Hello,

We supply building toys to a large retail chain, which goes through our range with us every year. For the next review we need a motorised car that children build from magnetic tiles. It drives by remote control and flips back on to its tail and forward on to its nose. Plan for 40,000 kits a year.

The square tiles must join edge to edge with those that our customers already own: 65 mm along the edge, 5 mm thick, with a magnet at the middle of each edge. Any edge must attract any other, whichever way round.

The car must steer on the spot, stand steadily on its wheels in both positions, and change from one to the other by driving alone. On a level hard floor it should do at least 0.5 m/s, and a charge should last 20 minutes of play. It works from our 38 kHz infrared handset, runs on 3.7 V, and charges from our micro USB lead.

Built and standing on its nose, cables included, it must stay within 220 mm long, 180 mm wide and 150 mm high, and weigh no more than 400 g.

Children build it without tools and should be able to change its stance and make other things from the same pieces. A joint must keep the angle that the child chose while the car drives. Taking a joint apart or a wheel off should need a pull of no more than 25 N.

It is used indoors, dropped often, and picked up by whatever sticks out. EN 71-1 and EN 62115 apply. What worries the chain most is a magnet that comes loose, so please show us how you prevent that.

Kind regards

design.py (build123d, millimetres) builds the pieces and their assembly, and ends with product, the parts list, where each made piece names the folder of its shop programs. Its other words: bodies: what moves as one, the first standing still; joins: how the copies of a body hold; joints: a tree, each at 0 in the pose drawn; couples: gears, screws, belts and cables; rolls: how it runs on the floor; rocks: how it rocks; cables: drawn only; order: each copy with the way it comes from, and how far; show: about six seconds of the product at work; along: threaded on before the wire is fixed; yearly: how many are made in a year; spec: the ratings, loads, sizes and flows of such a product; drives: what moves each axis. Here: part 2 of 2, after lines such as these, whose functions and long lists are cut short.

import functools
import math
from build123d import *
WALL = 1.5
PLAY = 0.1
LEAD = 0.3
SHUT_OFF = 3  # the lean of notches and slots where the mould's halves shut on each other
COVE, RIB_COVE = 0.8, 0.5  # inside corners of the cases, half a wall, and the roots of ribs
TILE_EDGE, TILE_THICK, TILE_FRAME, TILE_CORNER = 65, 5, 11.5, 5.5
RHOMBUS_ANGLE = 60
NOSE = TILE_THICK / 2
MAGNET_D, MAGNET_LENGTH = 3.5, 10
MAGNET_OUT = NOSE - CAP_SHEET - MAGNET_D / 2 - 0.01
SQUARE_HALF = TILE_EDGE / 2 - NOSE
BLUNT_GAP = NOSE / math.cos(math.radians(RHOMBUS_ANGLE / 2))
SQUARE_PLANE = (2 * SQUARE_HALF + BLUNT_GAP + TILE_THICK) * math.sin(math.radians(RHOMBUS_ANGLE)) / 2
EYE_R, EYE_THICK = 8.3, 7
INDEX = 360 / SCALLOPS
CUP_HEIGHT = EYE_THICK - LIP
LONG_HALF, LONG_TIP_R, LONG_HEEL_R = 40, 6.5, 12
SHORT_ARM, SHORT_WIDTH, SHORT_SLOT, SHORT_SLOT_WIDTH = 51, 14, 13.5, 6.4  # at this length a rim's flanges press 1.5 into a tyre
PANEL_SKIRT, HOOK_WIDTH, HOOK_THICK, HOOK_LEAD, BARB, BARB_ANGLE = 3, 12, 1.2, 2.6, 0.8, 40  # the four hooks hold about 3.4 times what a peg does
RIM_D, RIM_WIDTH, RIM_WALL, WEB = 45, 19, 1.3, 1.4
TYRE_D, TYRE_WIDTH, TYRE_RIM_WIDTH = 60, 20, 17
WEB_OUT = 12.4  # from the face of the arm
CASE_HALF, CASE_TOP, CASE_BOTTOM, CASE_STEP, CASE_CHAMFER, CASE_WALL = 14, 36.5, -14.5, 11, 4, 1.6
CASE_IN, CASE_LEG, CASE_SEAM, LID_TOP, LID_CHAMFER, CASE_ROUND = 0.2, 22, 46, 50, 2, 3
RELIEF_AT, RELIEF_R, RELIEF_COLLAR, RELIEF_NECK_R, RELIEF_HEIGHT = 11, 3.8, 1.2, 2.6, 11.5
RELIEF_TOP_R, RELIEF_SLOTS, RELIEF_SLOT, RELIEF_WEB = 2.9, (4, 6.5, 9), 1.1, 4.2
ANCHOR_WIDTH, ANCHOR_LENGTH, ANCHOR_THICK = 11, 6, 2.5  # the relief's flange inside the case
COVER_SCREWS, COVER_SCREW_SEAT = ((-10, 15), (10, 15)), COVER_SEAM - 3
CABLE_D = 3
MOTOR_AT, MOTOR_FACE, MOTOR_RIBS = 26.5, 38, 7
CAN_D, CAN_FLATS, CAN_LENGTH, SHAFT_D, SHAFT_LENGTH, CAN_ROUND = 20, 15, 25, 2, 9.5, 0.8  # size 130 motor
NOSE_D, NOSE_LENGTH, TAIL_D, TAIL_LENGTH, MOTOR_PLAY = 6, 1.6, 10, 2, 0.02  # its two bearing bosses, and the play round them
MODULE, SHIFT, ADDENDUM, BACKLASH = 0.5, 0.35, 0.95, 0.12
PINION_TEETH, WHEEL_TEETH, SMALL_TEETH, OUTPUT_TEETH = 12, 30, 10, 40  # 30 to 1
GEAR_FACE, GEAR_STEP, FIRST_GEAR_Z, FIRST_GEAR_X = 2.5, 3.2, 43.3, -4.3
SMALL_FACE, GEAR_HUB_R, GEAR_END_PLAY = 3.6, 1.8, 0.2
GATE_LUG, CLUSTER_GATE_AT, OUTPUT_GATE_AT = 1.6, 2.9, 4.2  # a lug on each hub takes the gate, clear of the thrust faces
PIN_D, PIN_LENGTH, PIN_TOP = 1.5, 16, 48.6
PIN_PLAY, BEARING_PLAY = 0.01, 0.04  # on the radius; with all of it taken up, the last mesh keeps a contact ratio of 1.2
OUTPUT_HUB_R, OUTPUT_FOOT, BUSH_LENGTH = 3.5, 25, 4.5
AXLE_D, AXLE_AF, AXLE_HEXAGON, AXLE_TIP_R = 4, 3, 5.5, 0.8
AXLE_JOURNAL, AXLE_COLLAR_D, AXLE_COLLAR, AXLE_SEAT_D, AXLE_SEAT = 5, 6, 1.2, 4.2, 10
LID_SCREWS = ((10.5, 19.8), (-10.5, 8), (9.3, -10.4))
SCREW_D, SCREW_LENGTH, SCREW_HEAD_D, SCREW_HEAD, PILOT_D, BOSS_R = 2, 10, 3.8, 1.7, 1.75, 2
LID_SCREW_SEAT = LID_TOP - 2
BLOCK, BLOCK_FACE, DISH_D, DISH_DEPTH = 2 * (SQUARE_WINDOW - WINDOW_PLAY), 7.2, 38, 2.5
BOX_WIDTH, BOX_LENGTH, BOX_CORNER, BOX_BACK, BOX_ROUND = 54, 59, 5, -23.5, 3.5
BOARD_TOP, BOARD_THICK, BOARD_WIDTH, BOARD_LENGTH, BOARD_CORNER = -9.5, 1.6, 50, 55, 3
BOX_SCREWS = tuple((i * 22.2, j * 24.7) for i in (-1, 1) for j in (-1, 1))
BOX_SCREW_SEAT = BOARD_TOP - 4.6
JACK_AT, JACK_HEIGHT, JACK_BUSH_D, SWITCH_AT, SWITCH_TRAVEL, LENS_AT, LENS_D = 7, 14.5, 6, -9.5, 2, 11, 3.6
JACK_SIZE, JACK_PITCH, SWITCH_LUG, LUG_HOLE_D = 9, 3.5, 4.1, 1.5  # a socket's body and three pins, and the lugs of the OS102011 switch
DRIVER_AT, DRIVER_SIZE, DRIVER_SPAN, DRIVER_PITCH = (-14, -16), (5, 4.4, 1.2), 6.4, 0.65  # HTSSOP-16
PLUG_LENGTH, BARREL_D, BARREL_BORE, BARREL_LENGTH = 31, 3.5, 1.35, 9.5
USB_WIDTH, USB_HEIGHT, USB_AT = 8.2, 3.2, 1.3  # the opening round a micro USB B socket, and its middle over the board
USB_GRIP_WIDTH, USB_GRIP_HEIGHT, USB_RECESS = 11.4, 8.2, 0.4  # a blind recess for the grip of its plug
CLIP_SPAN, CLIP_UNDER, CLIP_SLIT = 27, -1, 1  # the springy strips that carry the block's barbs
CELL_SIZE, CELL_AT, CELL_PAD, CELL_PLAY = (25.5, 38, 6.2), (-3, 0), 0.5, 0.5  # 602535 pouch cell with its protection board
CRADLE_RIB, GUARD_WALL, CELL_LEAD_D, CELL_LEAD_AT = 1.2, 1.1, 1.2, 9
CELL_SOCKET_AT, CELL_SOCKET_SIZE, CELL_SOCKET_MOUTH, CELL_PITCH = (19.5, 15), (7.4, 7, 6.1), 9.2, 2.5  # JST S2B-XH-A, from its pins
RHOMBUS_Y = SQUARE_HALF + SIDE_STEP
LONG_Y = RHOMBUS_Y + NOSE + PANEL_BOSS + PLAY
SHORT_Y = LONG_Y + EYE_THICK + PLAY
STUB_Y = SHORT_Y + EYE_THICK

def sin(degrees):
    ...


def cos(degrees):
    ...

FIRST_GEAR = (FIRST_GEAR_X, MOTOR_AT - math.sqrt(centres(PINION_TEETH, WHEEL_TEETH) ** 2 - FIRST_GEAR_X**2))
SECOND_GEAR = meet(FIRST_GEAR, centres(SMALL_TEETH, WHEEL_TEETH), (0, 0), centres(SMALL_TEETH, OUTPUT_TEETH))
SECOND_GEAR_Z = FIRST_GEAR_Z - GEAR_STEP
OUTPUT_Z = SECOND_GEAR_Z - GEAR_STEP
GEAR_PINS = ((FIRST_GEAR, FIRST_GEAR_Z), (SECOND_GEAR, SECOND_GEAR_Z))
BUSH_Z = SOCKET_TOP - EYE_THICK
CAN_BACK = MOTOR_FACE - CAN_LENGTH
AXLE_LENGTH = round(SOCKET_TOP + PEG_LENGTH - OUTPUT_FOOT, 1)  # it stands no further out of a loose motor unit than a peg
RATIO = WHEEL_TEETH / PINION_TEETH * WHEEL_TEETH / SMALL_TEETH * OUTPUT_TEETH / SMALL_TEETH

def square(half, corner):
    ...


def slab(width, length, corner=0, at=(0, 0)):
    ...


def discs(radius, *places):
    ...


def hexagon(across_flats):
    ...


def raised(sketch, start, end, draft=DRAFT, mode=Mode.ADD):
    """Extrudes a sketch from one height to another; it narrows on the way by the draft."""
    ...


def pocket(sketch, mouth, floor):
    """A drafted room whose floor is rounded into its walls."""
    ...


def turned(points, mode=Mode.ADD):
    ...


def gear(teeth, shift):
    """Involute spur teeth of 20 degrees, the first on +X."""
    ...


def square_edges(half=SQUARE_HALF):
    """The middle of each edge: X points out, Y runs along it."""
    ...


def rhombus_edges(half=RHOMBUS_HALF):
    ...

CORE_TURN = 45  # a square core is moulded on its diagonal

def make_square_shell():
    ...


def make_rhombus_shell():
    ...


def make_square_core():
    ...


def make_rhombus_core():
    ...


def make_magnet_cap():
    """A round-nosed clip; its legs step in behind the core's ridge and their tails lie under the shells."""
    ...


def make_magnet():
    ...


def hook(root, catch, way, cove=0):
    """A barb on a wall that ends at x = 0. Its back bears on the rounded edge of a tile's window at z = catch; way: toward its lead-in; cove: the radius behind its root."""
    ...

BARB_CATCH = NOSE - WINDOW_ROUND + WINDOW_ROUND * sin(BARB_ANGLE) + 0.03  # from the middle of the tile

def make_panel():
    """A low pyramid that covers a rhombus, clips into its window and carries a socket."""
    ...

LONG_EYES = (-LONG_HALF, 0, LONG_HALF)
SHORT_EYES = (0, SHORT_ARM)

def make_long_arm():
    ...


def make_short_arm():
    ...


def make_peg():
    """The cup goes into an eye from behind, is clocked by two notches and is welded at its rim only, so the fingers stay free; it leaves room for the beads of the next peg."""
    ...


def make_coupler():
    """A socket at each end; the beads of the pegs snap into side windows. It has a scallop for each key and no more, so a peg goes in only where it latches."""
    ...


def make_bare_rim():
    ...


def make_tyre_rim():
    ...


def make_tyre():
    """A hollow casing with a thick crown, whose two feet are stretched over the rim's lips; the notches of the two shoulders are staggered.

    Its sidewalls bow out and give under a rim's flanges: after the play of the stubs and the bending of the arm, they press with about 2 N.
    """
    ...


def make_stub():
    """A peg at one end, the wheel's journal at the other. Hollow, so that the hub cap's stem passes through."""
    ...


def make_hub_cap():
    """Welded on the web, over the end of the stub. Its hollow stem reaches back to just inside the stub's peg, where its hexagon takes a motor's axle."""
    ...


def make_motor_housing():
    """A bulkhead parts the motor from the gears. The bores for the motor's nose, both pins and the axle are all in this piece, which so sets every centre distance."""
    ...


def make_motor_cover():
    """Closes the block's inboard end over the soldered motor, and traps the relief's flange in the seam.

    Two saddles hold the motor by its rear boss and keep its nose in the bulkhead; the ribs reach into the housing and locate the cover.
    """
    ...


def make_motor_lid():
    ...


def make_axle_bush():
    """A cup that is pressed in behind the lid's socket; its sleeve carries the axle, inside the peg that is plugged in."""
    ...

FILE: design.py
def make_pinion():
    with BuildPart() as pinion:
        extrude(gear(PINION_TEETH, SHIFT), GEAR_FACE + 1, dir=(0, 0, 1))
        turned([(0, 0), (SHAFT_D / 2 + 0.25, 0), (SHAFT_D / 2 - 0.04, 0.3), (SHAFT_D / 2 - 0.04, GEAR_FACE + 1), (0, GEAR_FACE + 1)], Mode.SUBTRACT)
    return pinion.part


def gate_lug(reach):
    """From a gear's axis out along X to its gate."""
    with BuildSketch() as lug:
        with Locations((reach / 2, 0)):
            SlotCenterToCenter(reach, GATE_LUG)
    return lug.sketch


def make_cluster_gear():
    with BuildPart() as cluster:
        extrude(gear(WHEEL_TEETH, -SHIFT), GEAR_FACE, dir=(0, 0, 1))
        extrude(gear(SMALL_TEETH, SHIFT), SMALL_FACE, dir=(0, 0, -1))
        raised(discs(MODULE * WHEEL_TEETH / 2 - 2), GEAR_FACE, GEAR_FACE - 0.8, 5, Mode.SUBTRACT)
        raised(discs(GEAR_HUB_R) + gate_lug(CLUSTER_GATE_AT), GEAR_FACE - 0.8, GEAR_FACE, 0)
        Hole(PIN_D / 2 + BEARING_PLAY)
    return cluster.part


SEAT_START = AXLE_JOURNAL + AXLE_COLLAR
OUTPUT_GRIP = AXLE_SEAT - 5  # from the gear's foot to where its bore grips


def make_output_gear():
    """Pressed on the axle's knurl, down to its collar."""
    foot, top, bore = OUTPUT_FOOT + SEAT_START - OUTPUT_Z, BUSH_Z - GEAR_END_PLAY - OUTPUT_Z, AXLE_SEAT_D / 2 - 0.04
    grip = foot + OUTPUT_GRIP
    with BuildPart() as wheel:
        extrude(gear(OUTPUT_TEETH, -SHIFT), GEAR_FACE, dir=(0, 0, 1))
        raised(discs(MODULE * OUTPUT_TEETH / 2 - 2), GEAR_FACE, GEAR_FACE - 0.8, 5, Mode.SUBTRACT)
        turned([(0, foot), (OUTPUT_HUB_R - 0.07, foot), (OUTPUT_HUB_R, 0), (OUTPUT_HUB_R, 0.5), (OUTPUT_HUB_R - 0.07, top), (0, top)])
        raised(gate_lug(OUTPUT_GATE_AT), 0, foot)
        turned([(0, foot), (bore + 0.16, foot), (bore + 0.1, grip - LEAD), (bore, grip), (bore, foot + AXLE_SEAT), (bore + 0.03, top), (0, top)], Mode.SUBTRACT)
    return wheel.part


def axle_outline():
    """Radius and height from end to end: journal, collar, knurled seat, shank, and a blunt tip that the hexagon is formed on."""
    r, seat, corner, neck = AXLE_D / 2, AXLE_SEAT_D / 2, AXLE_AF / 2 + 0.25, AXLE_LENGTH - AXLE_HEXAGON
    tip = [(corner - AXLE_TIP_R * (1 - cos(a)), AXLE_LENGTH - AXLE_TIP_R * (1 - sin(a))) for a in (0, 45, 90)]
    return [(0, 0), (r - LEAD, 0), (r, LEAD), (r, AXLE_JOURNAL), (AXLE_COLLAR_D / 2, AXLE_JOURNAL), (AXLE_COLLAR_D / 2, SEAT_START), (seat, SEAT_START),
            (seat, SEAT_START + AXLE_SEAT - LEAD), (r, SEAT_START + AXLE_SEAT), (r, neck - 0.5), (corner, neck), *tip, (0, AXLE_LENGTH)]


def make_axle():
    """It runs in the housing and the bush. Its collar and its gear lie between the two, so that it can be neither pulled out nor pushed in."""
    # the seat's knurl is drawn plain
    with BuildPart() as axle:
        turned(axle_outline())
        raised(discs(AXLE_D) - hexagon(AXLE_AF), AXLE_LENGTH - AXLE_HEXAGON, AXLE_LENGTH, 0, Mode.SUBTRACT)
    return axle.part


def make_gear_pin():
    with BuildPart() as pin:
        Cylinder(PIN_D / 2, PIN_LENGTH, align=(Align.CENTER, Align.CENTER, Align.MIN))
        chamfer(pin.edges().filter_by(GeomType.CIRCLE), 0.15)
    return pin.part


def make_screw():
    with BuildPart() as screw:
        turned([(0, -SCREW_LENGTH), (0.2, -SCREW_LENGTH), (SCREW_D / 2, 1.6 - SCREW_LENGTH), (SCREW_D / 2, 0), (SCREW_HEAD_D / 2, 0), (SCREW_HEAD_D / 2, 1), (1.3, SCREW_HEAD), (0, SCREW_HEAD)])
        for size in ((2, 0.5), (0.5, 2)):
            raised(slab(*size), SCREW_HEAD, 0.7, 0, Mode.SUBTRACT)
    return screw.part


TAG_X, TAG_Y, TAG_LENGTH = 2.5, 6.2, 3


def make_motor_can():
    with BuildPart() as can:
        raised(discs(CAN_D / 2) & slab(CAN_D, CAN_FLATS), 0, -CAN_LENGTH, 0)
        fillet(can.edges().group_by(Axis.Z)[-1], CAN_ROUND)
        raised(discs(NOSE_D / 2), 0, NOSE_LENGTH, 0)
        raised(discs(TAIL_D / 2), -CAN_LENGTH, -CAN_LENGTH - TAIL_LENGTH, 0)
        for side in (-1, 1):
            raised(slab(1.8, 0.4, at=(side * TAG_X, -TAG_Y)), -CAN_LENGTH, -CAN_LENGTH - TAG_LENGTH, 0)
        raised(discs(SHAFT_D / 2 + 0.03), NOSE_LENGTH, -CAN_LENGTH, 0, Mode.SUBTRACT)
    return can.part


def make_motor_rotor():
    # the shaft's end is knurled for the pinion, and drawn plain
    with BuildPart() as rotor:
        raised(discs(SHAFT_D / 2), 0.2 - CAN_LENGTH, SHAFT_LENGTH, 0)
        chamfer(rotor.edges().sort_by(Axis.Z)[-1], 0.2)
    return rotor.part


def make_capacitor():
    """A ceramic disc on two legs, which lie on the motor's tags."""
    with BuildPart() as capacitor:
        extrude(Plane.XZ * discs(2.4, (0, -5)), 1, both=True)
        for side in (-1, 1):
            raised(slab(0.5, 0.5, at=(side * (TAG_X - 0.5), 0)), 0, -5, 0)
    return capacitor.part


def ribbed(start, end, r0, r1, grooves):
    """The outside of a cable sleeve that tapers from r0 to r1, with grooves that let it bend."""
    pitch, radius = (end - start) / (grooves + 1), lambda z: r0 + (r1 - r0) * (z - start) / (end - start)
    points = [(r0, start)]
    for z in (start + pitch * (k + 1) for k in range(grooves)):
        points += [(radius(z - 0.6), z - 0.6), (radius(z) - 0.7, z - 0.45), (radius(z) - 0.7, z + 0.45), (radius(z + 0.6), z + 0.6)]
    return [*points, (r1, end, 0.4)]


RELIEF_GRIP = RELIEF_COLLAR + CASE_WALL + 0.45
ANCHOR_AT = ANCHOR_LENGTH / 2 - (CAN_BACK - 0.2 - RELIEF_AT)  # off the cable's axis, clear of the motor


def make_strain_relief():
    """Moulded on to the cable's jacket. Its flange lies inside the case, partly behind the housing and mostly behind the cover, and takes the cable's pull."""
    with BuildPart() as relief:
        turned([(0, -RELIEF_GRIP), (RELIEF_NECK_R, -RELIEF_GRIP), (RELIEF_NECK_R, 0), (RELIEF_R, 0), (RELIEF_TOP_R, RELIEF_HEIGHT, 0.4), (0, RELIEF_HEIGHT)])
        raised(slab(ANCHOR_WIDTH, ANCHOR_LENGTH, 0.5, (0, ANCHOR_AT)), -RELIEF_GRIP, -RELIEF_GRIP - ANCHOR_THICK, 0)
        for k, z in enumerate(RELIEF_SLOTS):  # crossed slots let it bend
            with Locations((0, 0, z)):
                with PolarLocations(RELIEF_WEB / 2, 2, start_angle=90 * k):
                    Box(RELIEF_R, 2 * RELIEF_R, RELIEF_SLOT, align=(Align.MIN, Align.CENTER, Align.CENTER), mode=Mode.SUBTRACT)
        Hole(CABLE_D / 2)
    return relief.part


def make_plug():
    """3.5 x 1.35 mm coaxial power plug, moulded on its cable."""
    grip = [p for k in range(5) for p in ((4.3, 9 + 1.3 * k), (4, 9.2 + 1.3 * k), (4, 9.5 + 1.3 * k), (4.3, 9.7 + 1.3 * k))]
    with BuildPart() as plug:
        turned([(0, -1), (BARREL_BORE / 2, -1), (BARREL_BORE / 2, -BARREL_LENGTH), (BARREL_D / 2, -BARREL_LENGTH, LEAD), (BARREL_D / 2, 0), (3, 0),
                (4.1, 4.5, 8), *grip, (4.3, 19.5, 0.5), *ribbed(19.5, PLUG_LENGTH, 3.6, 2.5, 3), (0, PLUG_LENGTH)])
    return plug.part


# ---------------------------------------------------------------- receiver

DISH_R = (DISH_D**2 / 4 + DISH_DEPTH**2) / (2 * DISH_DEPTH)
DISH_CENTRE = BLOCK_FACE - DISH_DEPTH + DISH_R
BOARD_UNDER = BOARD_TOP - BOARD_THICK
CLIP_TOP = BARB_CATCH + HOOK_LEAD


def dish(more):
    with BuildSketch(Plane.XZ) as section:
        with BuildLine():
            r, reach = DISH_R + more, DISH_D / 2 + 1.5 + 7 * more
            rim = (reach, DISH_CENTRE - math.sqrt(r**2 - reach**2))
            RadiusArc((0, DISH_CENTRE - r), rim, -r)
            Polyline(rim, (0, rim[1]), (0, DISH_CENTRE - r))
        make_face()
    return section.sketch


def box_outline(inset=0):
    return slab(BOX_WIDTH - 2 * inset, BOX_LENGTH - 2 * inset, BOX_CORNER - inset)


def usb_notch(way):
    """The half of the charging port on that side of the seam. The socket fills the opening."""
    grip = BOARD_TOP + USB_AT + way * USB_GRIP_HEIGHT / 2
    with BuildPart() as notch:
        raised(slab(USB_GRIP_WIDTH, 4 * WALL, at=(0, -BOX_LENGTH / 2)), BOARD_TOP, grip, SHUT_OFF)
        raised(box_outline(USB_RECESS), BOARD_TOP, grip, mode=Mode.SUBTRACT)
        raised(slab(USB_WIDTH, 3 * WALL, at=(0, -BOX_LENGTH / 2)), BOARD_TOP, BOARD_TOP + USB_AT + way * USB_HEIGHT / 2, 2)
    return notch.part


def make_receiver_front():
    """The block passes through a square tile, which is held between the shoulder and two barbs. Each barb stands on a strip of wall that is cut free above and below."""
    shoulder, barb = -NOSE - WALL, hook(CLIP_UNDER, BARB_CATCH, 1)
    with BuildPart() as cuts:
        raised(slab(WALL + 1.6, CLIP_SPAN, at=((1 - WALL) / 2, 0)), shoulder, CLIP_UNDER, 0)
        raised(slab(WALL + 1.6, CLIP_SPAN, at=((1 - WALL) / 2, 0)), CLIP_TOP, CLIP_TOP + CLIP_SLIT, 0)
    with BuildPart() as room:
        add(pocket(square(BLOCK / 2 - WALL, 1), shoulder, BLOCK_FACE - WALL))
        revolve(dish(WALL), Axis.Z, mode=Mode.SUBTRACT)
        add(pocket(box_outline(WALL), BOARD_TOP, shoulder))
    with BuildPart() as front:
        raised(square(BLOCK / 2, 1.4), -NOSE, BLOCK_FACE)
        fillet(front.edges().group_by(Axis.Z)[-1], 0.7)
        raised(box_outline(), BOARD_TOP, -NOSE)
        ledge = lambda: front.faces().filter_by(Axis.Z).sort_by_distance((BOX_WIDTH / 2 - 2, 0, -NOSE))[0]
        fillet(ledge().outer_wire().edges(), 1.2)
        fillet(ledge().inner_wires()[0].edges(), COVE)
        revolve(dish(0), Axis.Z, mode=Mode.SUBTRACT)
        lens_floor = DISH_CENTRE - math.sqrt(DISH_R**2 - LENS_AT**2)
        with Locations((0, LENS_AT, lens_floor - 1.1)):
            Sphere(LENS_D * 0.58)  # over the infrared module
        add(room.part, mode=Mode.SUBTRACT)
        with PolarLocations(BLOCK / 2 + 0.5, 2):  # slots under the barbs
            with Locations((0, 0, BARB_CATCH)):
                Box(1.6, HOOK_WIDTH, BARB_CATCH - shoulder, align=(Align.CENTER, Align.CENTER, Align.MAX), mode=Mode.SUBTRACT)
        with PolarLocations(BLOCK / 2, 2):
            add(barb)
            add(cuts.part, mode=Mode.SUBTRACT)
        raised(discs(BOSS_R + 0.15, *BOX_SCREWS), shoulder, BOARD_TOP)
        raised(discs(PILOT_D / 2, *BOX_SCREWS), BOARD_TOP, shoulder + 0.45, mode=Mode.SUBTRACT)
        raised(discs(JACK_BUSH_D / 2 + 0.2, (-JACK_AT, 0), (JACK_AT, 0)), 0, BLOCK_FACE, 0, Mode.SUBTRACT)
        raised(slab(2 + SWITCH_TRAVEL + 0.8, 2.8, 0.4, (0, SWITCH_AT)), 0, BLOCK_FACE, 0, Mode.SUBTRACT)
        add(usb_notch(1), mode=Mode.SUBTRACT)
    return front.part


def back_body(inset):
    with BuildPart() as body:
        raised(box_outline(inset), BOARD_TOP, BOX_BACK + inset)
        fillet(body.edges().group_by(Axis.Z)[0], BOX_ROUND - inset)
    return body.part


CRADLE = [size + 2 * (CELL_PLAY + CRADLE_RIB) for size in CELL_SIZE[:2]]  # over its ribs


def make_receiver_back():
    floor = BOX_BACK + WALL
    with BuildPart() as back:
        add(back_body(0))
        add(back_body(WALL), mode=Mode.SUBTRACT)
        add(raised(discs(SCREW_HEAD_D / 2 + 1.65, *BOX_SCREWS), floor, BOX_SCREW_SEAT + 1.4, mode=Mode.PRIVATE) & back_body(WALL / 2))
        raised(discs(BOSS_R + 0.2, *BOX_SCREWS), BOX_SCREW_SEAT + 1.4, BOARD_UNDER, 0)
        for side in (-1, 1):  # the cell's cradle
            raised(slab(CRADLE_RIB, 16, at=(CELL_AT[0] + side * (CRADLE[0] - CRADLE_RIB) / 2, CELL_AT[1])), floor, floor + 5)
            raised(slab(10, CRADLE_RIB, at=(CELL_AT[0], CELL_AT[1] + side * (CRADLE[1] - CRADLE_RIB) / 2)), floor, floor + 5)
        raised(discs(SCREW_HEAD_D / 2 + 0.3, *BOX_SCREWS), BOX_BACK - 1, BOX_SCREW_SEAT, mode=Mode.SUBTRACT)
        raised(discs(SCREW_D / 2 + 0.1, *BOX_SCREWS), BOX_SCREW_SEAT, BOARD_UNDER, 0, Mode.SUBTRACT)
        add(usb_notch(-1), mode=Mode.SUBTRACT)
    return back.part


GUARD_ROOM = CELL_PAD + CELL_SIZE[2] + CELL_PLAY


def guard_body(wall):
    with BuildPart() as body:
        raised(slab(CRADLE[0] + 2 * (PLAY + wall), CRADLE[1] + 2 * (PLAY + wall), 1.5 + wall), 0, GUARD_ROOM + wall)
        fillet(body.edges().group_by(Axis.Z)[-1], 0.4 + wall)
    return body.part


def lead_notch(mode=Mode.PRIVATE):
    return raised(slab(3 * CELL_LEAD_D, 3 * GUARD_WALL, at=(CELL_LEAD_AT, CRADLE[1] / 2)), 0, 3.5, SHUT_OFF, mode)


def make_cell_guard():
    """Shuts the cell in a room of its own, away from the board's pins and the case's openings. It slips over the cradle, and the board holds it down by four pips."""
    pips = [(i * (CRADLE[0] / 2 - 2), j * (CRADLE[1] / 2 - 4)) for i in (-1, 1) for j in (-1, 1)]
    with BuildPart() as guard:
        add(guard_body(GUARD_WALL))
        add(guard_body(0), mode=Mode.SUBTRACT)
        raised(discs(0.9, *pips), GUARD_ROOM + GUARD_WALL, BOARD_UNDER - BOX_BACK - WALL - 0.05, 2)
        lead_notch(Mode.SUBTRACT)
    return guard.part


def make_board():
    with BuildPart() as board:
        extrude(slab(BOARD_WIDTH, BOARD_LENGTH, BOARD_CORNER), BOARD_THICK)
        with Locations(*BOX_SCREWS):
            Hole(SCREW_D / 2 + 0.1)
        with Locations(*[(side * JACK_AT + k * JACK_PITCH, 0) for side in (-1, 1) for k in (-1, 0, 1)], *[(side * SWITCH_LUG, SWITCH_AT) for side in (-1, 1)]):
            Hole(LUG_HOLE_D / 2)
    return board.part


def make_jack():
    with BuildPart() as jack:
        extrude(slab(JACK_SIZE, JACK_SIZE), JACK_SIZE)
        raised(discs(JACK_BUSH_D / 2), JACK_SIZE, JACK_HEIGHT, 0)
        raised(discs(BARREL_D / 2), JACK_HEIGHT, JACK_HEIGHT - BARREL_LENGTH - 0.3, 0, Mode.SUBTRACT)
        raised(discs(BARREL_BORE / 2 - 0.025), 0, JACK_HEIGHT - 2, 0)
    return jack.part


def make_motor_driver():
    with BuildPart() as chip:
        Box(*DRIVER_SIZE, align=(Align.CENTER, Align.CENTER, Align.MIN))
        with GridLocations(DRIVER_PITCH, 0, 8, 1):
            Box(0.25, DRIVER_SPAN, 0.3, align=(Align.CENTER, Align.CENTER, Align.MIN))
    return chip.part


def make_switch_body():
    with BuildPart() as body:
        extrude(slab(8.6, 4.4), 4.7)
        raised(slab(4.1 + SWITCH_TRAVEL, 3.1), 1.5, 4.1, 0, Mode.SUBTRACT)
        raised(slab(2 + SWITCH_TRAVEL, 2.1), 4.1, 4.7, 0, Mode.SUBTRACT)
    return body.part


def make_switch_slider():
    with BuildPart() as slider:
        raised(slab(4, 3), 1.55, 4.05, 0)
        raised(slab(2, 2), 4.05, BLOCK_FACE - 0.5 - BOARD_TOP, 0)
    return slider.part


def make_cell():
    with BuildPart() as cell:
        Box(*CELL_SIZE, align=(Align.CENTER, Align.CENTER, Align.MIN))
        fillet(cell.edges().filter_by(Axis.Y), 1.5)
    return cell.part


def make_cell_pad():
    with BuildPart() as pad:
        extrude(slab(18, 28), CELL_PAD)
    return pad.part


def cell_plug_nose(grip=0):
    """The part of the plug that lies in its socket, with the two keys that set its polarity. grip: how far it springs the socket's walls apart."""
    width, depth, height = CELL_SOCKET_SIZE
    with BuildPart() as nose:
        raised(slab(width - 1.4 + grip, depth - 1.5, at=(0, CELL_SOCKET_MOUTH - (depth - 1.5) / 2)), 0.8, height - 1.2, 0)
        for side in (-1, 1):
            raised(slab(0.8, depth - 1.5, at=(side * CELL_PITCH / 2, CELL_SOCKET_MOUTH - (depth - 1.5) / 2)), height - 1.2, height, 0)
    return nose.part


def make_cell_socket():
    width, depth, height = CELL_SOCKET_SIZE
    with BuildPart() as socket:
        raised(slab(width, depth, at=(0, CELL_SOCKET_MOUTH - depth / 2)), 0, height, 0)
        for side in (-1, 1):
            raised(slab(0.64, 2.6, at=(side * CELL_PITCH / 2, 1)), 0, 3.5, 0)
        add(cell_plug_nose(), mode=Mode.SUBTRACT)
    return socket.part


def make_cell_plug():
    with BuildPart() as plug:
        add(cell_plug_nose(0.04))
        raised(slab(CELL_SOCKET_SIZE[0], 2.2, at=(0, CELL_SOCKET_MOUTH + 1.1)), 0.8, CELL_SOCKET_SIZE[2], 0)
    return plug.part


# ---------------------------------------------------------------- the car as it stands

LEFT, RIGHT = SIDES = (-1, 1)
KNEE = 2 * INDEX  # each short arm is plugged in two scallops off the line of its long arm
REACH = (2 * LONG_HALF + SHORT_ARM * cos(KNEE), SHORT_ARM * sin(KNEE))
LONG_RISE = math.degrees(math.atan2(REACH[1], REACH[0]) - math.asin((TYRE_D - RIM_D) / 2 / math.hypot(*REACH)))
SHORT_RISE, BODY_RISE = KNEE - LONG_RISE, INDEX - LONG_RISE


def toward(angle):
    return Vector(cos(angle), 0, sin(angle))

TYRE_AXIS = Vector(0, 0, TYRE_D / 2)
BODY_AXIS = TYRE_AXIS - toward(-LONG_RISE) * LONG_HALF
ELBOW_AXIS = BODY_AXIS - toward(-LONG_RISE) * LONG_HALF
FRONT_AXIS = ELBOW_AXIS - toward(SHORT_RISE) * SHORT_ARM
DRIVE_AXIS = TYRE_AXIS + toward(SHORT_RISE) * SHORT_ARM
BLUNT_CORNER = BODY_AXIS + toward(BODY_RISE + 180 - RHOMBUS_ANGLE) * SQUARE_PLANE / sin(RHOMBUS_ANGLE)
FRONT_RISE = BODY_RISE + RHOMBUS_ANGLE
TOP_TILE = Plane(BLUNT_CORNER + toward(BODY_RISE) * (BLUNT_GAP + SQUARE_HALF), x_dir=toward(BODY_RISE), z_dir=toward(BODY_RISE + 90)).location
FRONT_TILE = Plane(BLUNT_CORNER - toward(FRONT_RISE) * (BLUNT_GAP + SQUARE_HALF), x_dir=(0, -1, 0), z_dir=toward(FRONT_RISE + 90)).location
FLIP = Rot(180, 0, 0)


def across(side, axis, y, angle):
    """A place on an axis of the car, y out from the middle: Z points outboard, X rises rearward by angle."""
    return Plane(axis + Vector(0, side * y, 0), x_dir=toward(angle), z_dir=(0, side, 0)).location


def rhombus_at(side):
    return across(side, BODY_AXIS, RHOMBUS_Y, BODY_RISE - RHOMBUS_ANGLE)


def long_arm(side):
    return across(side, BODY_AXIS, LONG_Y, -LONG_RISE)


def short_arm(side, foot):
    return across(side, foot, SHORT_Y, SHORT_RISE)


def wheel(side, axis, angle=SHORT_RISE):
    return across(side, axis, STUB_Y + WEB_OUT, angle)


def motor(side):
    """Both units are the same; the right one is turned round."""
    return across(side, DRIVE_AXIS, 0, BODY_RISE + 90 + 90 * side)


def bearing_to(a, b):
    return math.degrees(math.atan2(b[1] - a[1], b[0] - a[0]))


def meshed(driver, turn, teeth, follower, follower_teeth):
    """The turn of a follower that puts a gap opposite the driver's tooth."""
    line = bearing_to(driver, follower)
    return line + 180 + (180 - (turn - line) * teeth) / follower_teeth


FIRST_TURN = meshed((0, MOTOR_AT), 0, PINION_TEETH, FIRST_GEAR, WHEEL_TEETH)
SECOND_TURN = meshed(FIRST_GEAR, FIRST_TURN, SMALL_TEETH, SECOND_GEAR, WHEEL_TEETH)
OUTPUT_TURN = Rot(0, 0, meshed(SECOND_GEAR, SECOND_TURN, SMALL_TEETH, (0, 0), OUTPUT_TEETH))
CAN = Pos(0, MOTOR_AT, MOTOR_FACE)
RELIEF = Pos(0, CASE_TOP + RELIEF_COLLAR, RELIEF_AT) * Rot(-90, 0, 0)
ON_BOARD = FRONT_TILE * Pos(0, 0, BOARD_TOP)
CELL_SOCKET = FRONT_TILE * Pos(*CELL_SOCKET_AT, BOARD_UNDER) * FLIP
CELL_FLOOR = FRONT_TILE * Pos(*CELL_AT, BOX_BACK + WALL)
EDGES = [tile * e for tile in (TOP_TILE, FRONT_TILE) for e in square_edges()] + [rhombus_at(s) * e for s in SIDES for e in rhombus_edges()]
TOUCHING = [(i, j) for i, a in enumerate(EDGES) for j, b in enumerate(EDGES) if i != j and (a.position - b.position).length < TILE_THICK + 1]


def magnet_at(k):
    """A magnet floats in its cap: it is drawn toward the cap that this one touches, or lies in the nose."""
    pulls = [Pos((EDGES[j].position - EDGES[k].position).normalized() * MAGNET_OUT) * EDGES[k] for i, j in TOUCHING if i == k]
    return (pulls[0] if pulls else EDGES[k] * Pos(MAGNET_OUT, 0)) * Pos(0, MAGNET_LENGTH / 2) * Rot(90, 0, 0)


if __name__ == "__main__":
    square_shell, square_core, rhombus_shell, rhombus_core = make_square_shell(), make_square_core(), make_rhombus_shell(), make_rhombus_core()
    magnet_cap, magnet, panel, long, short, peg = make_magnet_cap(), make_magnet(), make_panel(), make_long_arm(), make_short_arm(), make_peg()
    bare_rim, tyre_rim, tyre, stub, hub_cap = make_bare_rim(), make_tyre_rim(), make_tyre(), make_stub(), make_hub_cap()
    housing, lid, bush, can, rotor, capacitor = make_motor_housing(), make_motor_lid(), make_axle_bush(), make_motor_can(), make_motor_rotor(), make_capacitor()
    pinion, cluster, output, axle, pin, screw = make_pinion(), make_cluster_gear(), make_output_gear(), make_axle(), make_gear_pin(), make_screw()
    cover, relief, plug, jack = make_motor_cover(), make_strain_relief(), make_plug(), make_jack()
    shorts = [short_arm(s, foot) for foot in (FRONT_AXIS, TYRE_AXIS) for s in SIDES]
    drive_wheels = [motor(s) * Pos(0, 0, STUB_Y + WEB_OUT) * OUTPUT_TURN for s in SIDES]
    assembly = Compound(children=[
        *[TOP_TILE * half * square_shell for half in (Pos(), FLIP)],  # Top tile shell
        TOP_TILE * Rot(0, 0, -CORE_TURN) * square_core,  # Top tile core-1
        *[FRONT_TILE * half * square_shell for half in (Pos(), FLIP)],  # Front tile shell
        FRONT_TILE * Rot(0, 0, -CORE_TURN) * square_core,  # Front tile core-1
        *[rhombus_at(s) * half * rhombus_shell for s in SIDES for half in (Pos(), FLIP)],  # Rhombus shell
        *[rhombus_at(s) * rhombus_core for s in SIDES],  # Rhombus core
        *[e * magnet_cap for e in EDGES],  # Magnet cap
        *[magnet_at(k) * magnet for k in range(len(EDGES))],  # Magnet
        *[rhombus_at(s) * Pos(0, 0, NOSE) * panel for s in SIDES],  # Panel
        *[long_arm(s) * Pos(0, 0, EYE_THICK / 2) * long for s in SIDES],  # Long arm
        *[long_arm(s) * Pos(x, 0) * peg for s in SIDES for x in LONG_EYES],  # Blue peg
        *[motor(s) * Pos(0, 0, CASE_LEG - CUP_HEIGHT) * peg for s in SIDES],  # Blue peg
        *[place * Pos(0, 0, EYE_THICK / 2) * short for place in shorts],  # Short arm
        *[place * Pos(x, 0) * peg for place in shorts for x in SHORT_EYES],  # Orange peg
        motor(LEFT) * make_coupler(),  # Coupler-1
        *[across(s, FRONT_AXIS, STUB_Y, SHORT_RISE) * stub for s in SIDES],  # Blue stub
        *[wheel(s, FRONT_AXIS, 22.5) * bare_rim for s in SIDES],  # Blue rim
        *[wheel(s, FRONT_AXIS) * hub_cap for s in SIDES],  # Blue hub cap
        *[across(s, TYRE_AXIS, STUB_Y, SHORT_RISE) * stub for s in SIDES],  # Green stub
        *[wheel(s, TYRE_AXIS, 22.5) * tyre_rim for s in SIDES],  # Tyre rim
        *[wheel(s, TYRE_AXIS, 0) * tyre for s in SIDES],  # Tyre
        *[wheel(s, TYRE_AXIS) * hub_cap for s in SIDES],  # Green hub cap
        *[across(s, DRIVE_AXIS, STUB_Y, SHORT_RISE) * stub for s in SIDES],  # Orange stub
        *[wheel(s, DRIVE_AXIS, 0) * bare_rim for s in SIDES],  # Orange rim
        *[place * hub_cap for place in drive_wheels],  # Orange hub cap
        *[motor(s) * housing for s in SIDES],  # Motor housing
        *[motor(s) * lid for s in SIDES],  # Motor lid
        *[motor(s) * cover for s in SIDES],  # Motor cover
        *[motor(s) * Pos(x, y, COVER_SCREW_SEAT) * FLIP * screw for s in SIDES for x, y in COVER_SCREWS],  # Cover screw
        *[motor(s) * Pos(0, 0, BUSH_Z) * bush for s in SIDES],  # Axle bush
        *[motor(s) * Pos(x, y, LID_SCREW_SEAT) * screw for s in SIDES for x, y in LID_SCREWS],  # Lid screw
        *[motor(s) * CAN * can for s in SIDES],  # Motor can
        *[motor(s) * CAN * rotor for s in SIDES],  # Motor rotor
        *[motor(s) * CAN * Pos(0, -TAG_Y + 0.45, -CAN_LENGTH - 1) * capacitor for s in SIDES],  # Capacitor
        *[motor(s) * Pos(0, MOTOR_AT, FIRST_GEAR_Z - 0.5) * pinion for s in SIDES],  # Pinion
        *[motor(s) * Pos(*at, PIN_TOP - PIN_LENGTH) * pin for s in SIDES for at, z in GEAR_PINS],  # Gear pin
        *[motor(s) * Pos(*at, z) * Rot(0, 0, turn) * cluster for s in SIDES for (at, z), turn in zip(GEAR_PINS, (FIRST_TURN, SECOND_TURN))],  # Cluster gear
        *[motor(s) * Pos(0, 0, OUTPUT_Z) * OUTPUT_TURN * output for s in SIDES],  # Output gear
        *[motor(s) * Pos(0, 0, OUTPUT_FOOT) * OUTPUT_TURN * axle for s in SIDES],  # Axle
        *[motor(s) * RELIEF * relief for s in SIDES],  # Strain relief
        FRONT_TILE * make_receiver_front(),  # Receiver front-1
        FRONT_TILE * make_receiver_back(),  # Receiver back-1
        *[FRONT_TILE * Pos(x, y, BOX_SCREW_SEAT) * FLIP * screw for x, y in BOX_SCREWS],  # Receiver screw
        FRONT_TILE * Pos(0, 0, BOARD_UNDER) * make_board(),  # Board-1
        ON_BOARD * Pos(*DRIVER_AT) * make_motor_driver(),  # Motor driver-1
        *[ON_BOARD * Pos(-s * JACK_AT, 0) * jack for s in SIDES],  # Jack
        *[ON_BOARD * Pos(-s * JACK_AT, 0, JACK_HEIGHT) * plug for s in SIDES],  # Plug
        ON_BOARD * Pos(0, SWITCH_AT) * make_switch_body(),  # Switch body-1
        ON_BOARD * Pos(SWITCH_TRAVEL / 2, SWITCH_AT) * make_switch_slider(),  # Switch slider-1
        CELL_FLOOR * make_cell_pad(),  # Cell pad-1
        CELL_FLOOR * Pos(0, 0, CELL_PAD) * make_cell(),  # Cell-1
        CELL_FLOOR * make_cell_guard(),  # Cell guard-1
        CELL_SOCKET * make_cell_socket(),  # Cell socket-1
        CELL_SOCKET * make_cell_plug(),  # Cell plug-1
    ])

LR = {LEFT: "left", RIGHT: "right"}
ACROSS = [0, 1, 0]


def one(piece, side, first=0):
    """The copy of a piece that there is one of on each side."""
    return f"{piece}-{first + (1 if side == LEFT else 2)}"


def run(piece, first, count):
    return [f"{piece}-{first + k + 1}" for k in range(count)]


def some(piece, side, count, first=0):
    return run(piece, first + (0 if side == LEFT else count), count)


def xyz(v):
    return [round(c, 3) for c in v]


def point(place, *local):
    return xyz((place * Pos(*local)).position)


def way(place, *local):
    return xyz((place * Pos(*local)).position - place.position)


def out(side):
    return [0, side, 0]


def moulded(folder, material, finish, **more):
    return {"folder": folder, "material": material, "finish": finish, **more}


BLUE, ORANGE, GREEN, YELLOW = "translucent #069ade plastic", "translucent #f2481a plastic", "translucent #45bc22 plastic", "translucent #f9e014 plastic"
MOTOR_NAME = "DC motor size 130, 3.7 V, 10000 rpm, 1.15 A at stall, with PTC stall protection and knurled shaft"
SWITCH_NAME = "slide switch SPDT 0.1 A, long lever"
TILES = {  # shells, core, number of caps before its own, place
    "top tile": (run("Top tile shell", 0, 2), "Top tile core-1", 0, TOP_TILE),
    "front tile": (run("Front tile shell", 0, 2), "Front tile core-1", 4, FRONT_TILE),
    "left rhombus": (run("Rhombus shell", 0, 2), "Rhombus core-1", 8, rhombus_at(LEFT)),
    "right rhombus": (run("Rhombus shell", 2, 2), "Rhombus core-2", 12, rhombus_at(RIGHT)),
}


def tile_steps(name, shells, core, first, place):
    """Each magnet slides into its cap from the end; the caps snap on the core, and the shells close over their tails."""
    clips = list(zip(run("Magnet cap", first, 4), run("Magnet", first, 4), EDGES[first:]))
    return [
        *[{"group": f"loaded {cap}", "steps": [{"put": [cap]}, {"put": [rod], "from": way(edge, 0, 1, 0), "travel": 14}]} for cap, rod, edge in clips],
        {"group": name, "steps": [
            {"put": [core]}, *[{"put": [f"@loaded {cap}"], "from": way(edge, 1, 0, 0), "travel": 12} for cap, rod, edge in clips],
            *[{"put": [shell], "from": way(place, 0, 0, up), "travel": 10} for shell, up in zip(shells, (1, -1))]]}]


def plugged(copies, side, travel=12):
    return {"put": copies, "from": out(side), "travel": travel}


def wheel_steps(side, colour, rim):
    tyre = [plugged([one("Tyre", side)], side, 25)] if colour == "Green" else []
    return [{"put": [one(rim, side)]}, *tyre, plugged([one(f"{colour} hub cap", side)], side, 30), plugged([one(f"{colour} stub", side)], -side, 25)]


def motor_steps(side):
    """The cable, with its plug and relief moulded on, is soldered to the motor on the bench; both go in at the open inboard end. The pinion is pressed on before the cover shuts that end, with an anvil behind the shaft."""
    first_gear, second_gear = some("Cluster gear", side, 2)
    return [
        {"group": f"{LR[side]} motor", "steps": [{"put": [one("Motor can", side), one("Motor rotor", side)]}, plugged([one("Capacitor", side)], -side)]},
        {"group": f"{LR[side]} output", "steps": [{"put": [one("Axle", side)]}, plugged([one("Output gear", side)], side, 55)]},
        {"group": f"{LR[side]} lid", "steps": [{"put": [one("Motor lid", side)]}, plugged([one("Axle bush", side)], -side)]},
        {"group": f"{LR[side]} unit", "steps": [
            {"put": [one("Motor housing", side)]}, plugged([one("Blue peg", side, 6)], -side),
            plugged([f"@{LR[side]} motor"], -side, 40), plugged([one("Strain relief", side)], -side), plugged([one("Pinion", side)], side),
            plugged([one("Motor cover", side)], -side), plugged(some("Cover screw", side, 2), -side, 20),
            plugged(some("Gear pin", side, 2), side, 25), plugged([f"@{LR[side]} output"], side, 25),
            plugged([second_gear], side, 20), plugged([first_gear], side, 20), plugged([f"@{LR[side]} lid"], side, 50), plugged(some("Lid screw", side, 3), side, 15)]}]


def arm_steps(side):
    name = LR[side]
    return [
        {"group": f"{name} long arm", "steps": [{"put": [one("Long arm", side)]}, plugged(some("Blue peg", side, 3), -side)]},
        {"group": f"{name} front arm", "steps": [{"put": [one("Short arm", side)]}, plugged(some("Orange peg", side, 2), -side)]},
        {"group": f"{name} rear arm", "steps": [{"put": [one("Short arm", side, 2)]}, plugged(some("Orange peg", side, 2, 4), -side)]},
        {"group": f"{name} front wheel", "steps": wheel_steps(side, "Blue", "Blue rim")},
        {"group": f"{name} tyred wheel", "steps": wheel_steps(side, "Green", "Tyre rim")},
        {"group": f"{name} drive wheel", "steps": wheel_steps(side, "Orange", "Orange rim")}]


OUTWARD, INWARD = way(FRONT_TILE, 0, 0, 1), way(FRONT_TILE, 0, 0, -1)
RECEIVER_STEPS = [
    {"group": "board", "steps": [
        {"put": ["Board-1"]}, *[{"put": copies, "from": OUTWARD, "travel": 10} for copies in (["Motor driver-1"], ["Jack-1", "Jack-2"], ["Switch body-1", "Switch slider-1"])],
        {"put": ["Cell socket-1"], "from": INWARD, "travel": 10}]},
    {"group": "back", "steps": [{"put": ["Receiver back-1"]}, *[{"put": [copy], "from": OUTWARD, "travel": 20} for copy in ("Cell pad-1", "Cell-1", "Cell guard-1")]]},
    {"group": "receiver", "steps": [  # the cell is plugged in while the back lies open beside the front, on its long leads
        {"put": ["Receiver front-1"]}, {"put": ["@board"], "from": INWARD, "travel": 25},
        {"put": ["Cell plug-1"], "from": way(CELL_SOCKET, 0, 1, 0), "travel": 8}, {"put": ["@back"], "from": INWARD, "travel": 25},
        {"put": run("Receiver screw", 0, 4), "from": INWARD, "travel": 25}]}]

bodies, joins, joints, couples, drives, cables = {"body": []}, [], [], [], [], []
# Every weld is ultrasonic. Shells, pegs and hub caps are drawn with their energy directors, sunk into the face that they melt into
for shells, core, first, place in TILES.values():
    joins += [[*shells, "weld"], *[[cap, core, "snap"] for cap in run("Magnet cap", first, 4)]]
# The caps are not magnetic: each magnet floats in its own, and pulls on the neighbouring tile's magnet through both
joins += [[f"Magnet-{i + 1}", f"Magnet cap-{j + 1}", "magnet"] for i, j in TOUCHING]
joins += [[rod, cap, "magnet"] for rod, cap in zip(run("Magnet", 0, len(EDGES)), run("Magnet cap", 0, len(EDGES)))]
joins += [*[["Receiver front-1", shell, "snap"] for shell in run("Front tile shell", 0, 2)], ["Cell pad-1", "Receiver back-1", "glue"], ["Cell-1", "Cell pad-1", "glue"]]
joins += [[part, "Board-1", "solder"] for part in ("Motor driver-1", "Jack-1", "Jack-2", "Switch body-1", "Cell socket-1")]
joins.append(["Cell plug-1", "Cell socket-1", "press"])
bodies["switch"] = ["Switch slider-1"]
joints.append({"name": "switch", "type": "slide", "on": "body", "moves": "switch", "at": point(ON_BOARD, 0, SWITCH_AT, 3), "axis": way(FRONT_TILE, 1, 0, 0),
               "range": [-SWITCH_TRAVEL, 0], "holds_by": ["Switch slider-1", "Switch body-1"]})


def hinge(name, on, moves, axis, y, **more):
    return {"name": name, "type": "hinge", "on": on, "moves": moves, "at": xyz(axis + Vector(0, y, 0)), "axis": ACROSS, **more}


def keyed(name, on, moves, axis, y, peg, socket, side, pull, first=None):
    """A plugged joint. Its keys lock it; to set another angle it is pulled apart, turned, and plugged in again at any of the twelve scallops."""
    return {"name": name, "type": "turn-slide", "on": on, "moves": moves, "at": xyz(axis + Vector(0, y, 0)), "axis": out(side), "range": {"slide": [0, pull], "turn": [-180, 180]},
            "after": {**(first or {}), f"{name}.slide": pull}, "comes_out": True, "holds_by": [peg, socket], "lifted": True}


ARM_PULL, MOTOR_PULL = 80, 8  # far enough to swing clear of the rest

# Supply: one 3.7 V (4.2 V when charged) 500 mAh 10 C lithium polymer cell, 5 A at most; its own protection board reads its thermistor and cuts off at 4 A.
# It reaches the board by a 3 A plug and passes the 3 A fuse before anything else, the MCP73831 charger (0.2 A from 5 V USB) included.
# Switched rail, behind Q1 to Q3, with 220 uF: the DRV8833 double bridge, which has dead time and short-circuit and heat protection.
# Its 0.2 ohm shunts limit each motor to 1 A (1.2 A at worst) in a start, a stall or a reversal, so the cell gives 2.4 A at most.
# Logic rail, 10 mA, filtered from the switched rail by 10 ohm and 22 uF: ATtiny404 and 38 kHz infrared module.
# The slide switch works only the gates of Q1 to Q3; it also stops the car.
# Left motor: bridge A, left socket, left cable. Right motor: bridge B, right socket, right cable. Sockets, plugs and cores bear 2 A.
JACKET_END, CORE_AT = -RELIEF_GRIP - ANCHOR_THICK, 0.55
CABLE_ARCH = ((-114, 71), (-99, 100), (-62, 124), (-22, 131), (11, 124))


def cable_run(side, case, aside):
    """From a plug over the body to the top of a motor's strain relief, at a distance aside from the cable's middle."""
    return [["body", point(ON_BOARD, -side * JACK_AT - aside, 0, JACK_HEIGHT + PLUG_LENGTH), OUTWARD], *[["body", [x, side * RELIEF_AT + aside, z]] for x, z in CABLE_ARCH],
            [case, point(motor(side) * RELIEF, aside, 0, RELIEF_HEIGHT), way(motor(side), 0, -1, 0)]]


for s in SIDES:
    name, unit, case = LR[s], motor(s), f"{LR[s]} motor unit"
    long_pegs, front_pegs, rear_pegs = some("Blue peg", s, 3), some("Orange peg", s, 2), some("Orange peg", s, 2, 4)
    long_copy, front_copy, rear_copy = one("Long arm", s), one("Short arm", s), one("Short arm", s, 2)
    first_gear, second_gear = some("Cluster gear", s, 2)
    bodies |= {
        f"{name} long arm": [long_copy, *long_pegs],
        f"{name} front arm": [front_copy, *front_pegs, one("Blue stub", s)],
        f"{name} rear arm": [rear_copy, *rear_pegs, one("Green stub", s), one("Orange stub", s)],
        f"{name} front wheel": [one("Blue rim", s), one("Blue hub cap", s)],
        f"{name} tyred wheel": [one("Tyre rim", s), one("Tyre", s), one("Green hub cap", s)],
        f"{name} drive wheel": [one("Orange rim", s), one("Orange hub cap", s)],
        case: [*(one(piece, s) for piece in ("Motor housing", "Motor lid", "Motor cover", "Axle bush", "Motor can", "Capacitor", "Strain relief")), one("Blue peg", s, 6),
               *some("Lid screw", s, 3), *some("Cover screw", s, 2), *some("Gear pin", s, 2)],
        f"{name} axle": [one("Output gear", s), one("Axle", s)],
        f"{name} second gear": [second_gear], f"{name} first gear": [first_gear], f"{name} rotor": [one("Motor rotor", s), one("Pinion", s)]}
    joins += [
        *[[one("Panel", s), shell, "snap"] for shell in some("Rhombus shell", s, 2)],
        [one("Plug", s), one("Jack", s), "press"],  # it is the socket's contact spring that grips the barrel
        *[[p, arm, "weld"] for arm, pegs in ((long_copy, long_pegs), (front_copy, front_pegs), (rear_copy, rear_pegs)) for p in pegs],
        [one("Blue stub", s), front_copy, "snap"], [one("Green stub", s), rear_copy, "snap"], [one("Orange stub", s), rear_copy, "snap"],
        [one("Blue hub cap", s), one("Blue rim", s), "weld"], [one("Green hub cap", s), one("Tyre rim", s), "weld"], [one("Orange hub cap", s), one("Orange rim", s), "weld"],
        [one("Tyre", s), one("Tyre rim", s), "snap"],  # stretched over the lips and tight on its seat
        [one("Axle", s), one("Output gear", s), "press"], [one("Axle bush", s), one("Motor lid", s), "press"],
        [one("Pinion", s), one("Motor rotor", s), "press"], [one("Capacitor", s), one("Motor can", s), "solder"], [one("Blue peg", s, 6), one("Motor housing", s), "weld"]]
    joints += [
        keyed(f"{name} shoulder", "body", f"{name} long arm", BODY_AXIS, s * (LONG_Y - 2), long_pegs[1], one("Panel", s), s, ARM_PULL),
        keyed(f"{name} elbow", f"{name} long arm", f"{name} front arm", ELBOW_AXIS, s * (SHORT_Y - 2), front_pegs[1], long_copy, s, ARM_PULL),
        keyed(f"{name} knee", f"{name} long arm", f"{name} rear arm", TYRE_AXIS, s * (SHORT_Y - 2), rear_pegs[0], long_copy, s, ARM_PULL),
        keyed(f"{name} motor mount", f"{name} rear arm", case, DRIVE_AXIS, s * (SHORT_Y - 2), rear_pegs[1], one("Motor lid", s), -s, MOTOR_PULL, {f"{name} knee.slide": ARM_PULL}),
        hinge(f"{name} front wheel", f"{name} front arm", f"{name} front wheel", FRONT_AXIS, s * (STUB_Y + 8)),
        hinge(f"{name} tyred wheel", f"{name} rear arm", f"{name} tyred wheel", TYRE_AXIS, s * (STUB_Y + 8)),
        hinge(f"{name} drive wheel", f"{name} rear arm", f"{name} drive wheel", DRIVE_AXIS, s * (STUB_Y + 8)),
        hinge(f"{name} drive", case, f"{name} axle", DRIVE_AXIS, s * (OUTPUT_Z - 3)),
        hinge(f"{name} second gear", case, f"{name} second gear", (unit * Pos(*SECOND_GEAR, SECOND_GEAR_Z)).position, 0),
        hinge(f"{name} first gear", case, f"{name} first gear", (unit * Pos(*FIRST_GEAR, FIRST_GEAR_Z)).position, 0),
        hinge(f"{name} rotor", case, f"{name} rotor", (unit * CAN).position, 0)]
    couples += [
        {"follows": f"{name} drive wheel", "drive": f"{name} drive", "ratio": 1, "between": [one("Orange hub cap", s), one("Axle", s)]},  # hexagon in hexagon; it parts when the motor is unplugged
        {"follows": f"{name} tyred wheel", "drive": f"{name} drive wheel", "friction": True, "between": [one("Tyre", s), one("Orange rim", s)]},  # the rim's flanges roll on the tyre
        {"follows": f"{name} second gear", "drive": f"{name} drive", "ratio": -OUTPUT_TEETH / SMALL_TEETH, "between": [second_gear, one("Output gear", s)]},
        {"follows": f"{name} first gear", "drive": f"{name} second gear", "ratio": -WHEEL_TEETH / SMALL_TEETH, "between": [first_gear, second_gear]},
        {"follows": f"{name} rotor", "drive": f"{name} first gear", "ratio": -WHEEL_TEETH / PINION_TEETH, "between": [one("Pinion", s), first_gear]}]
    # 2.85 mN m at the bridge's limit of 1 A, and 10,000 rpm free, through 30 to 1 at 73 per cent; the nip on the tyre costs about 0.004 N m of it
    drives.append({"joint": f"{name} drive", "by": [one("Motor can", s), one("Motor rotor", s)], "rated": 0.025, "peak": 0.06, "speed": 10000 * 6 / RATIO})
    tag_z = CAN_BACK - TAG_LENGTH
    cables.append({"d": CABLE_D, "finish": "black rubber", "through": [*cable_run(s, case, 0), [case, point(unit * RELIEF, 0, 0, JACKET_END), way(unit, 0, -1, 0)]]})
    for pole, colour in zip((-1, 1), ("red", "black")):  # the cable's two cores, from the plug's barrel to the motor's tags
        cables.append({"d": 1, "finish": f"{colour} plastic", "through": [
            ["body", point(ON_BOARD, -s * JACK_AT - pole * CORE_AT, 0, JACK_HEIGHT), OUTWARD], *cable_run(s, case, pole * CORE_AT), [case, point(unit * RELIEF, pole * CORE_AT, 0, JACKET_END), way(unit, 0, -1, 0)],
            [case, point(unit, pole * 1.8, MOTOR_AT + 1.5, tag_z - 3), way(unit, pole * 0.2, -1, -1)], [case, point(unit, pole * TAG_X, MOTOR_AT - 3, tag_z - 3.5), way(unit, 0, -1, 1)],
            [case, point(unit, pole * TAG_X, MOTOR_AT - TAG_Y + 0.2, tag_z + 0.8), way(unit, 0, -0.3, 1)]]})
bodies["left motor unit"].append("Coupler-1")  # it plugs on both motors alike; here it stays with the left one when they are pulled apart
joins.append([one("Blue peg", LEFT, 6), "Coupler-1", "snap"])
LEAD_Z = BOX_BACK + WALL + CELL_PAD + 1.5
for pole, colour in zip((-1, 1), ("red", "black")):  # the cell's leads, 75 mm long and looped beside the guard
    aside, (x, y) = pole * (CELL_LEAD_D + PLAY) / 2, CELL_SOCKET_AT
    cables.append({"d": CELL_LEAD_D, "finish": f"{colour} plastic", "through": [
        ["body", point(FRONT_TILE, CELL_AT[0] + CELL_LEAD_AT - aside, CELL_SIZE[1] / 2, LEAD_Z), way(FRONT_TILE, 0, 1, 0)],
        ["body", point(FRONT_TILE, 10.5, 25.6 + aside, LEAD_Z), way(FRONT_TILE, 1, 0, 0)],
        *[["body", point(FRONT_TILE, 15 + aside, along, LEAD_Z), way(FRONT_TILE, 0, -1, 0)] for along in (20, -10)],
        ["body", point(FRONT_TILE, x - 1, -15 + aside, LEAD_Z + 2.5), way(FRONT_TILE, 1, 0, 1)],
        *[["body", point(CELL_SOCKET, -pole * CELL_PITCH / 2, CELL_SOCKET_MOUTH + beyond, 3), way(FRONT_TILE, 0, 1, 0)] for beyond in (13, 2.2)]]})

TIP = SHORT_RISE + math.degrees(math.asin((TYRE_D - RIM_D) / 2 / SHORT_ARM))  # about the tyres, until the orange wheels touch the floor


def driven(mm):
    """Both motors' turn for so long a run forward."""
    return {f"{LR[s]} drive": math.degrees(mm / (RIM_D / 2)) for s in SIDES}


product = {
    "name": "Magnetic tile car",
    "yearly": 40000,
    "pieces": {
        "Top tile shell": moulded("square_shell", "PC", "#1a43a8 plastic"),
        "Top tile core": moulded("square_core", "ABS", "#1a43a8 plastic"),
        "Front tile shell": moulded("square_shell", "PC", "#0a9a80 plastic"),
        "Front tile core": moulded("square_core", "ABS", "#0a9a80 plastic"),
        "Rhombus shell": moulded("rhombus_shell", "PC", "#3fae2a plastic"),
        "Rhombus core": moulded("rhombus_core", "ABS", "#3fae2a plastic"),
        "Magnet cap": {"folder": "magnet_cap", "material": "stainless steel 304", "finish": "stainless steel"},
        "Magnet": {"bought": "MAGNET 3.5x10"},  # magnetised across, and free to turn to its neighbour
        "Panel": moulded("panel", "PC", "clear #0078ff plastic"),
        "Long arm": moulded("long_arm", "PC", "black plastic"),
        "Short arm": moulded("short_arm", "PC", "clear"),
        "Blue peg": moulded("peg", "PC", BLUE, flexible=True),
        "Orange peg": moulded("peg", "PC", ORANGE, flexible=True),
        "Coupler": moulded("coupler", "PC", BLUE),
        # the stubs are the wheels' bearings, so they are acetal, which is not translucent
        **{f"{colour} stub": moulded("stub", "acetal (POM)", finish.removeprefix("translucent "), flexible=True) for colour, finish in (("Blue", BLUE), ("Green", GREEN), ("Orange", ORANGE))},
        **{f"{colour} hub cap": moulded("hub_cap", "PC", finish) for colour, finish in (("Blue", BLUE), ("Green", GREEN), ("Orange", ORANGE))},
        "Blue rim": moulded("bare_rim", "PC", BLUE),
        "Orange rim": moulded("bare_rim", "PC", ORANGE),
        "Tyre rim": moulded("tyre_rim", "PC", GREEN),
        "Tyre": moulded("tyre", "rubber NR", "black rubber"),
        "Motor housing": moulded("motor_housing", "PC", YELLOW),
        "Motor lid": moulded("motor_lid", "PC", YELLOW),
        "Motor cover": moulded("motor_cover", "PC", YELLOW),
        "Axle bush": moulded("axle_bush", "PA6", "white plastic"),
        "Pinion": moulded("pinion", "PA6", "white plastic"),
        "Cluster gear": moulded("cluster_gear", "acetal (POM)", "white plastic"),
        "Output gear": moulded("output_gear", "acetal (POM)", "white plastic"),
        "Axle": {"folder": "axle", "material": "cold-heading steel C10C", "finish": "blackened steel"},
        "Strain relief": moulded("strain_relief", "TPE", "black rubber"),
        "Lid screw": {"bought": "TAPPING 2x10"},
        "Cover screw": {"bought": "TAPPING 2x10"},
        "Gear pin": {"bought": "ISO2338 1.5x16"},
        "Motor can": {"bought": MOTOR_NAME, "material": "steel", "finish": "zinc steel", "grams": 16},
        "Motor rotor": {"bought": MOTOR_NAME, "material": "steel", "finish": "steel", "grams": 0.9},
        "Capacitor": {"bought": "ceramic disc capacitor 100 nF 50 V", "finish": "#c8742a plastic", "grams": 0.2},
        "Receiver front": moulded("receiver_front", "PC", BLUE),
        "Receiver back": moulded("receiver_back", "PC", BLUE),
        "Receiver screw": {"bought": "TAPPING 2x10"},
        "Board": {"folder": "board", "material": "FR4", "finish": "green plastic"},
        "Motor driver": {"bought": "DRV8833PWP double H-bridge chip, 2.7 to 10.8 V, 1.5 A a bridge", "finish": "black plastic", "grams": 0.1},
        "Jack": {"bought": "DC power socket 3.5 x 1.35, upright, 2 A", "finish": "black plastic", "grams": 1.5},
        "Plug": {"bought": "DC power plug 3.5 x 1.35 x 9.5, 2 A, moulded on its cable", "finish": "black rubber", "grams": 3},
        "Switch body": {"bought": SWITCH_NAME, "finish": "zinc steel", "grams": 0.5},
        "Switch slider": {"bought": SWITCH_NAME, "finish": "black plastic", "grams": 0.1},
        "Cell": {"bought": "lithium polymer cell 602535, 3.7 V 500 mAh, 10 C, with 4 A protection, thermistor and 75 mm leads", "finish": "aluminium", "grams": 10},
        "Cell pad": {"bought": "double-sided foam tape 18 x 28", "material": "foam", "finish": "white plastic", "grams": 0.1},
        "Cell guard": moulded("cell_guard", "PC", BLUE),
        "Cell socket": {"bought": "JST XH header S2B-XH-A, 2-pole connector 3 A", "finish": "white plastic", "grams": 0.3},
        "Cell plug": {"bought": "JST XH plug XHP-2, 2-pole connector 3 A, crimped on the cell's leads", "finish": "white plastic", "grams": 0.2},
    },
    "bodies": bodies,
    "joins": joins,
    "joints": joints,
    "couples": couples,
    "drives": drives,
    "cables": cables,
    "rolls": {"along": [-1, 0, 0], "wheels": [*([f"{LR[s]} front wheel", one("Blue rim", s)] for s in SIDES), *([f"{LR[s]} tyred wheel", one("Tyre", s)] for s in SIDES)], "driven_by": "left tyred wheel"},
    "rocks": {"axis": ACROSS, "centre": xyz(TYRE_AXIS), "range": [0, TIP]},  # no rocker: a sharp start tips it over its tyres, from the blue rims to the orange
    "order": [
        *[step for name, tile in TILES.items() for step in tile_steps(name, *tile)],
        *RECEIVER_STEPS, *[step for s in SIDES for step in (*motor_steps(s), *arm_steps(s))],
        {"group": "motors", "steps": [{"put": ["Coupler-1"]}, *[plugged([f"@{LR[s]} unit"], s) for s in SIDES]]},
        {"put": ["@front tile"]}, {"put": ["@receiver"], "from": INWARD, "travel": 20}, {"put": ["@top tile"], "from": way(TOP_TILE, 0, 0, 1), "travel": 20},
        *[plugged([copy], s) for s in SIDES for copy in (f"@{LR[s]} rhombus", one("Panel", s), f"@{LR[s]} long arm", f"@{LR[s]} front arm")],
        plugged(["@left rear arm"], LEFT, 40), plugged(["@motors"], RIGHT, 40), plugged(["@right rear arm"], RIGHT, 40),
        *[plugged([f"@{LR[s]} {kind} wheel"], s, 40) for s in SIDES for kind in ("front", "tyred", "drive")],
        {"put": ["Plug-1", "Plug-2"], "from": OUTWARD, "travel": 20}],
    "show": [
        {"move": driven(150), "seconds": 1.6},
        {"move": driven(-50), "seconds": 2},
        {"move": {**driven(50), "rock": TIP}, "seconds": 1.2},
        {"move": {**driven(0), "rock": 0}, "seconds": 1.2}],
    "spec": {"grams": 340, "volts": 3.7},
}
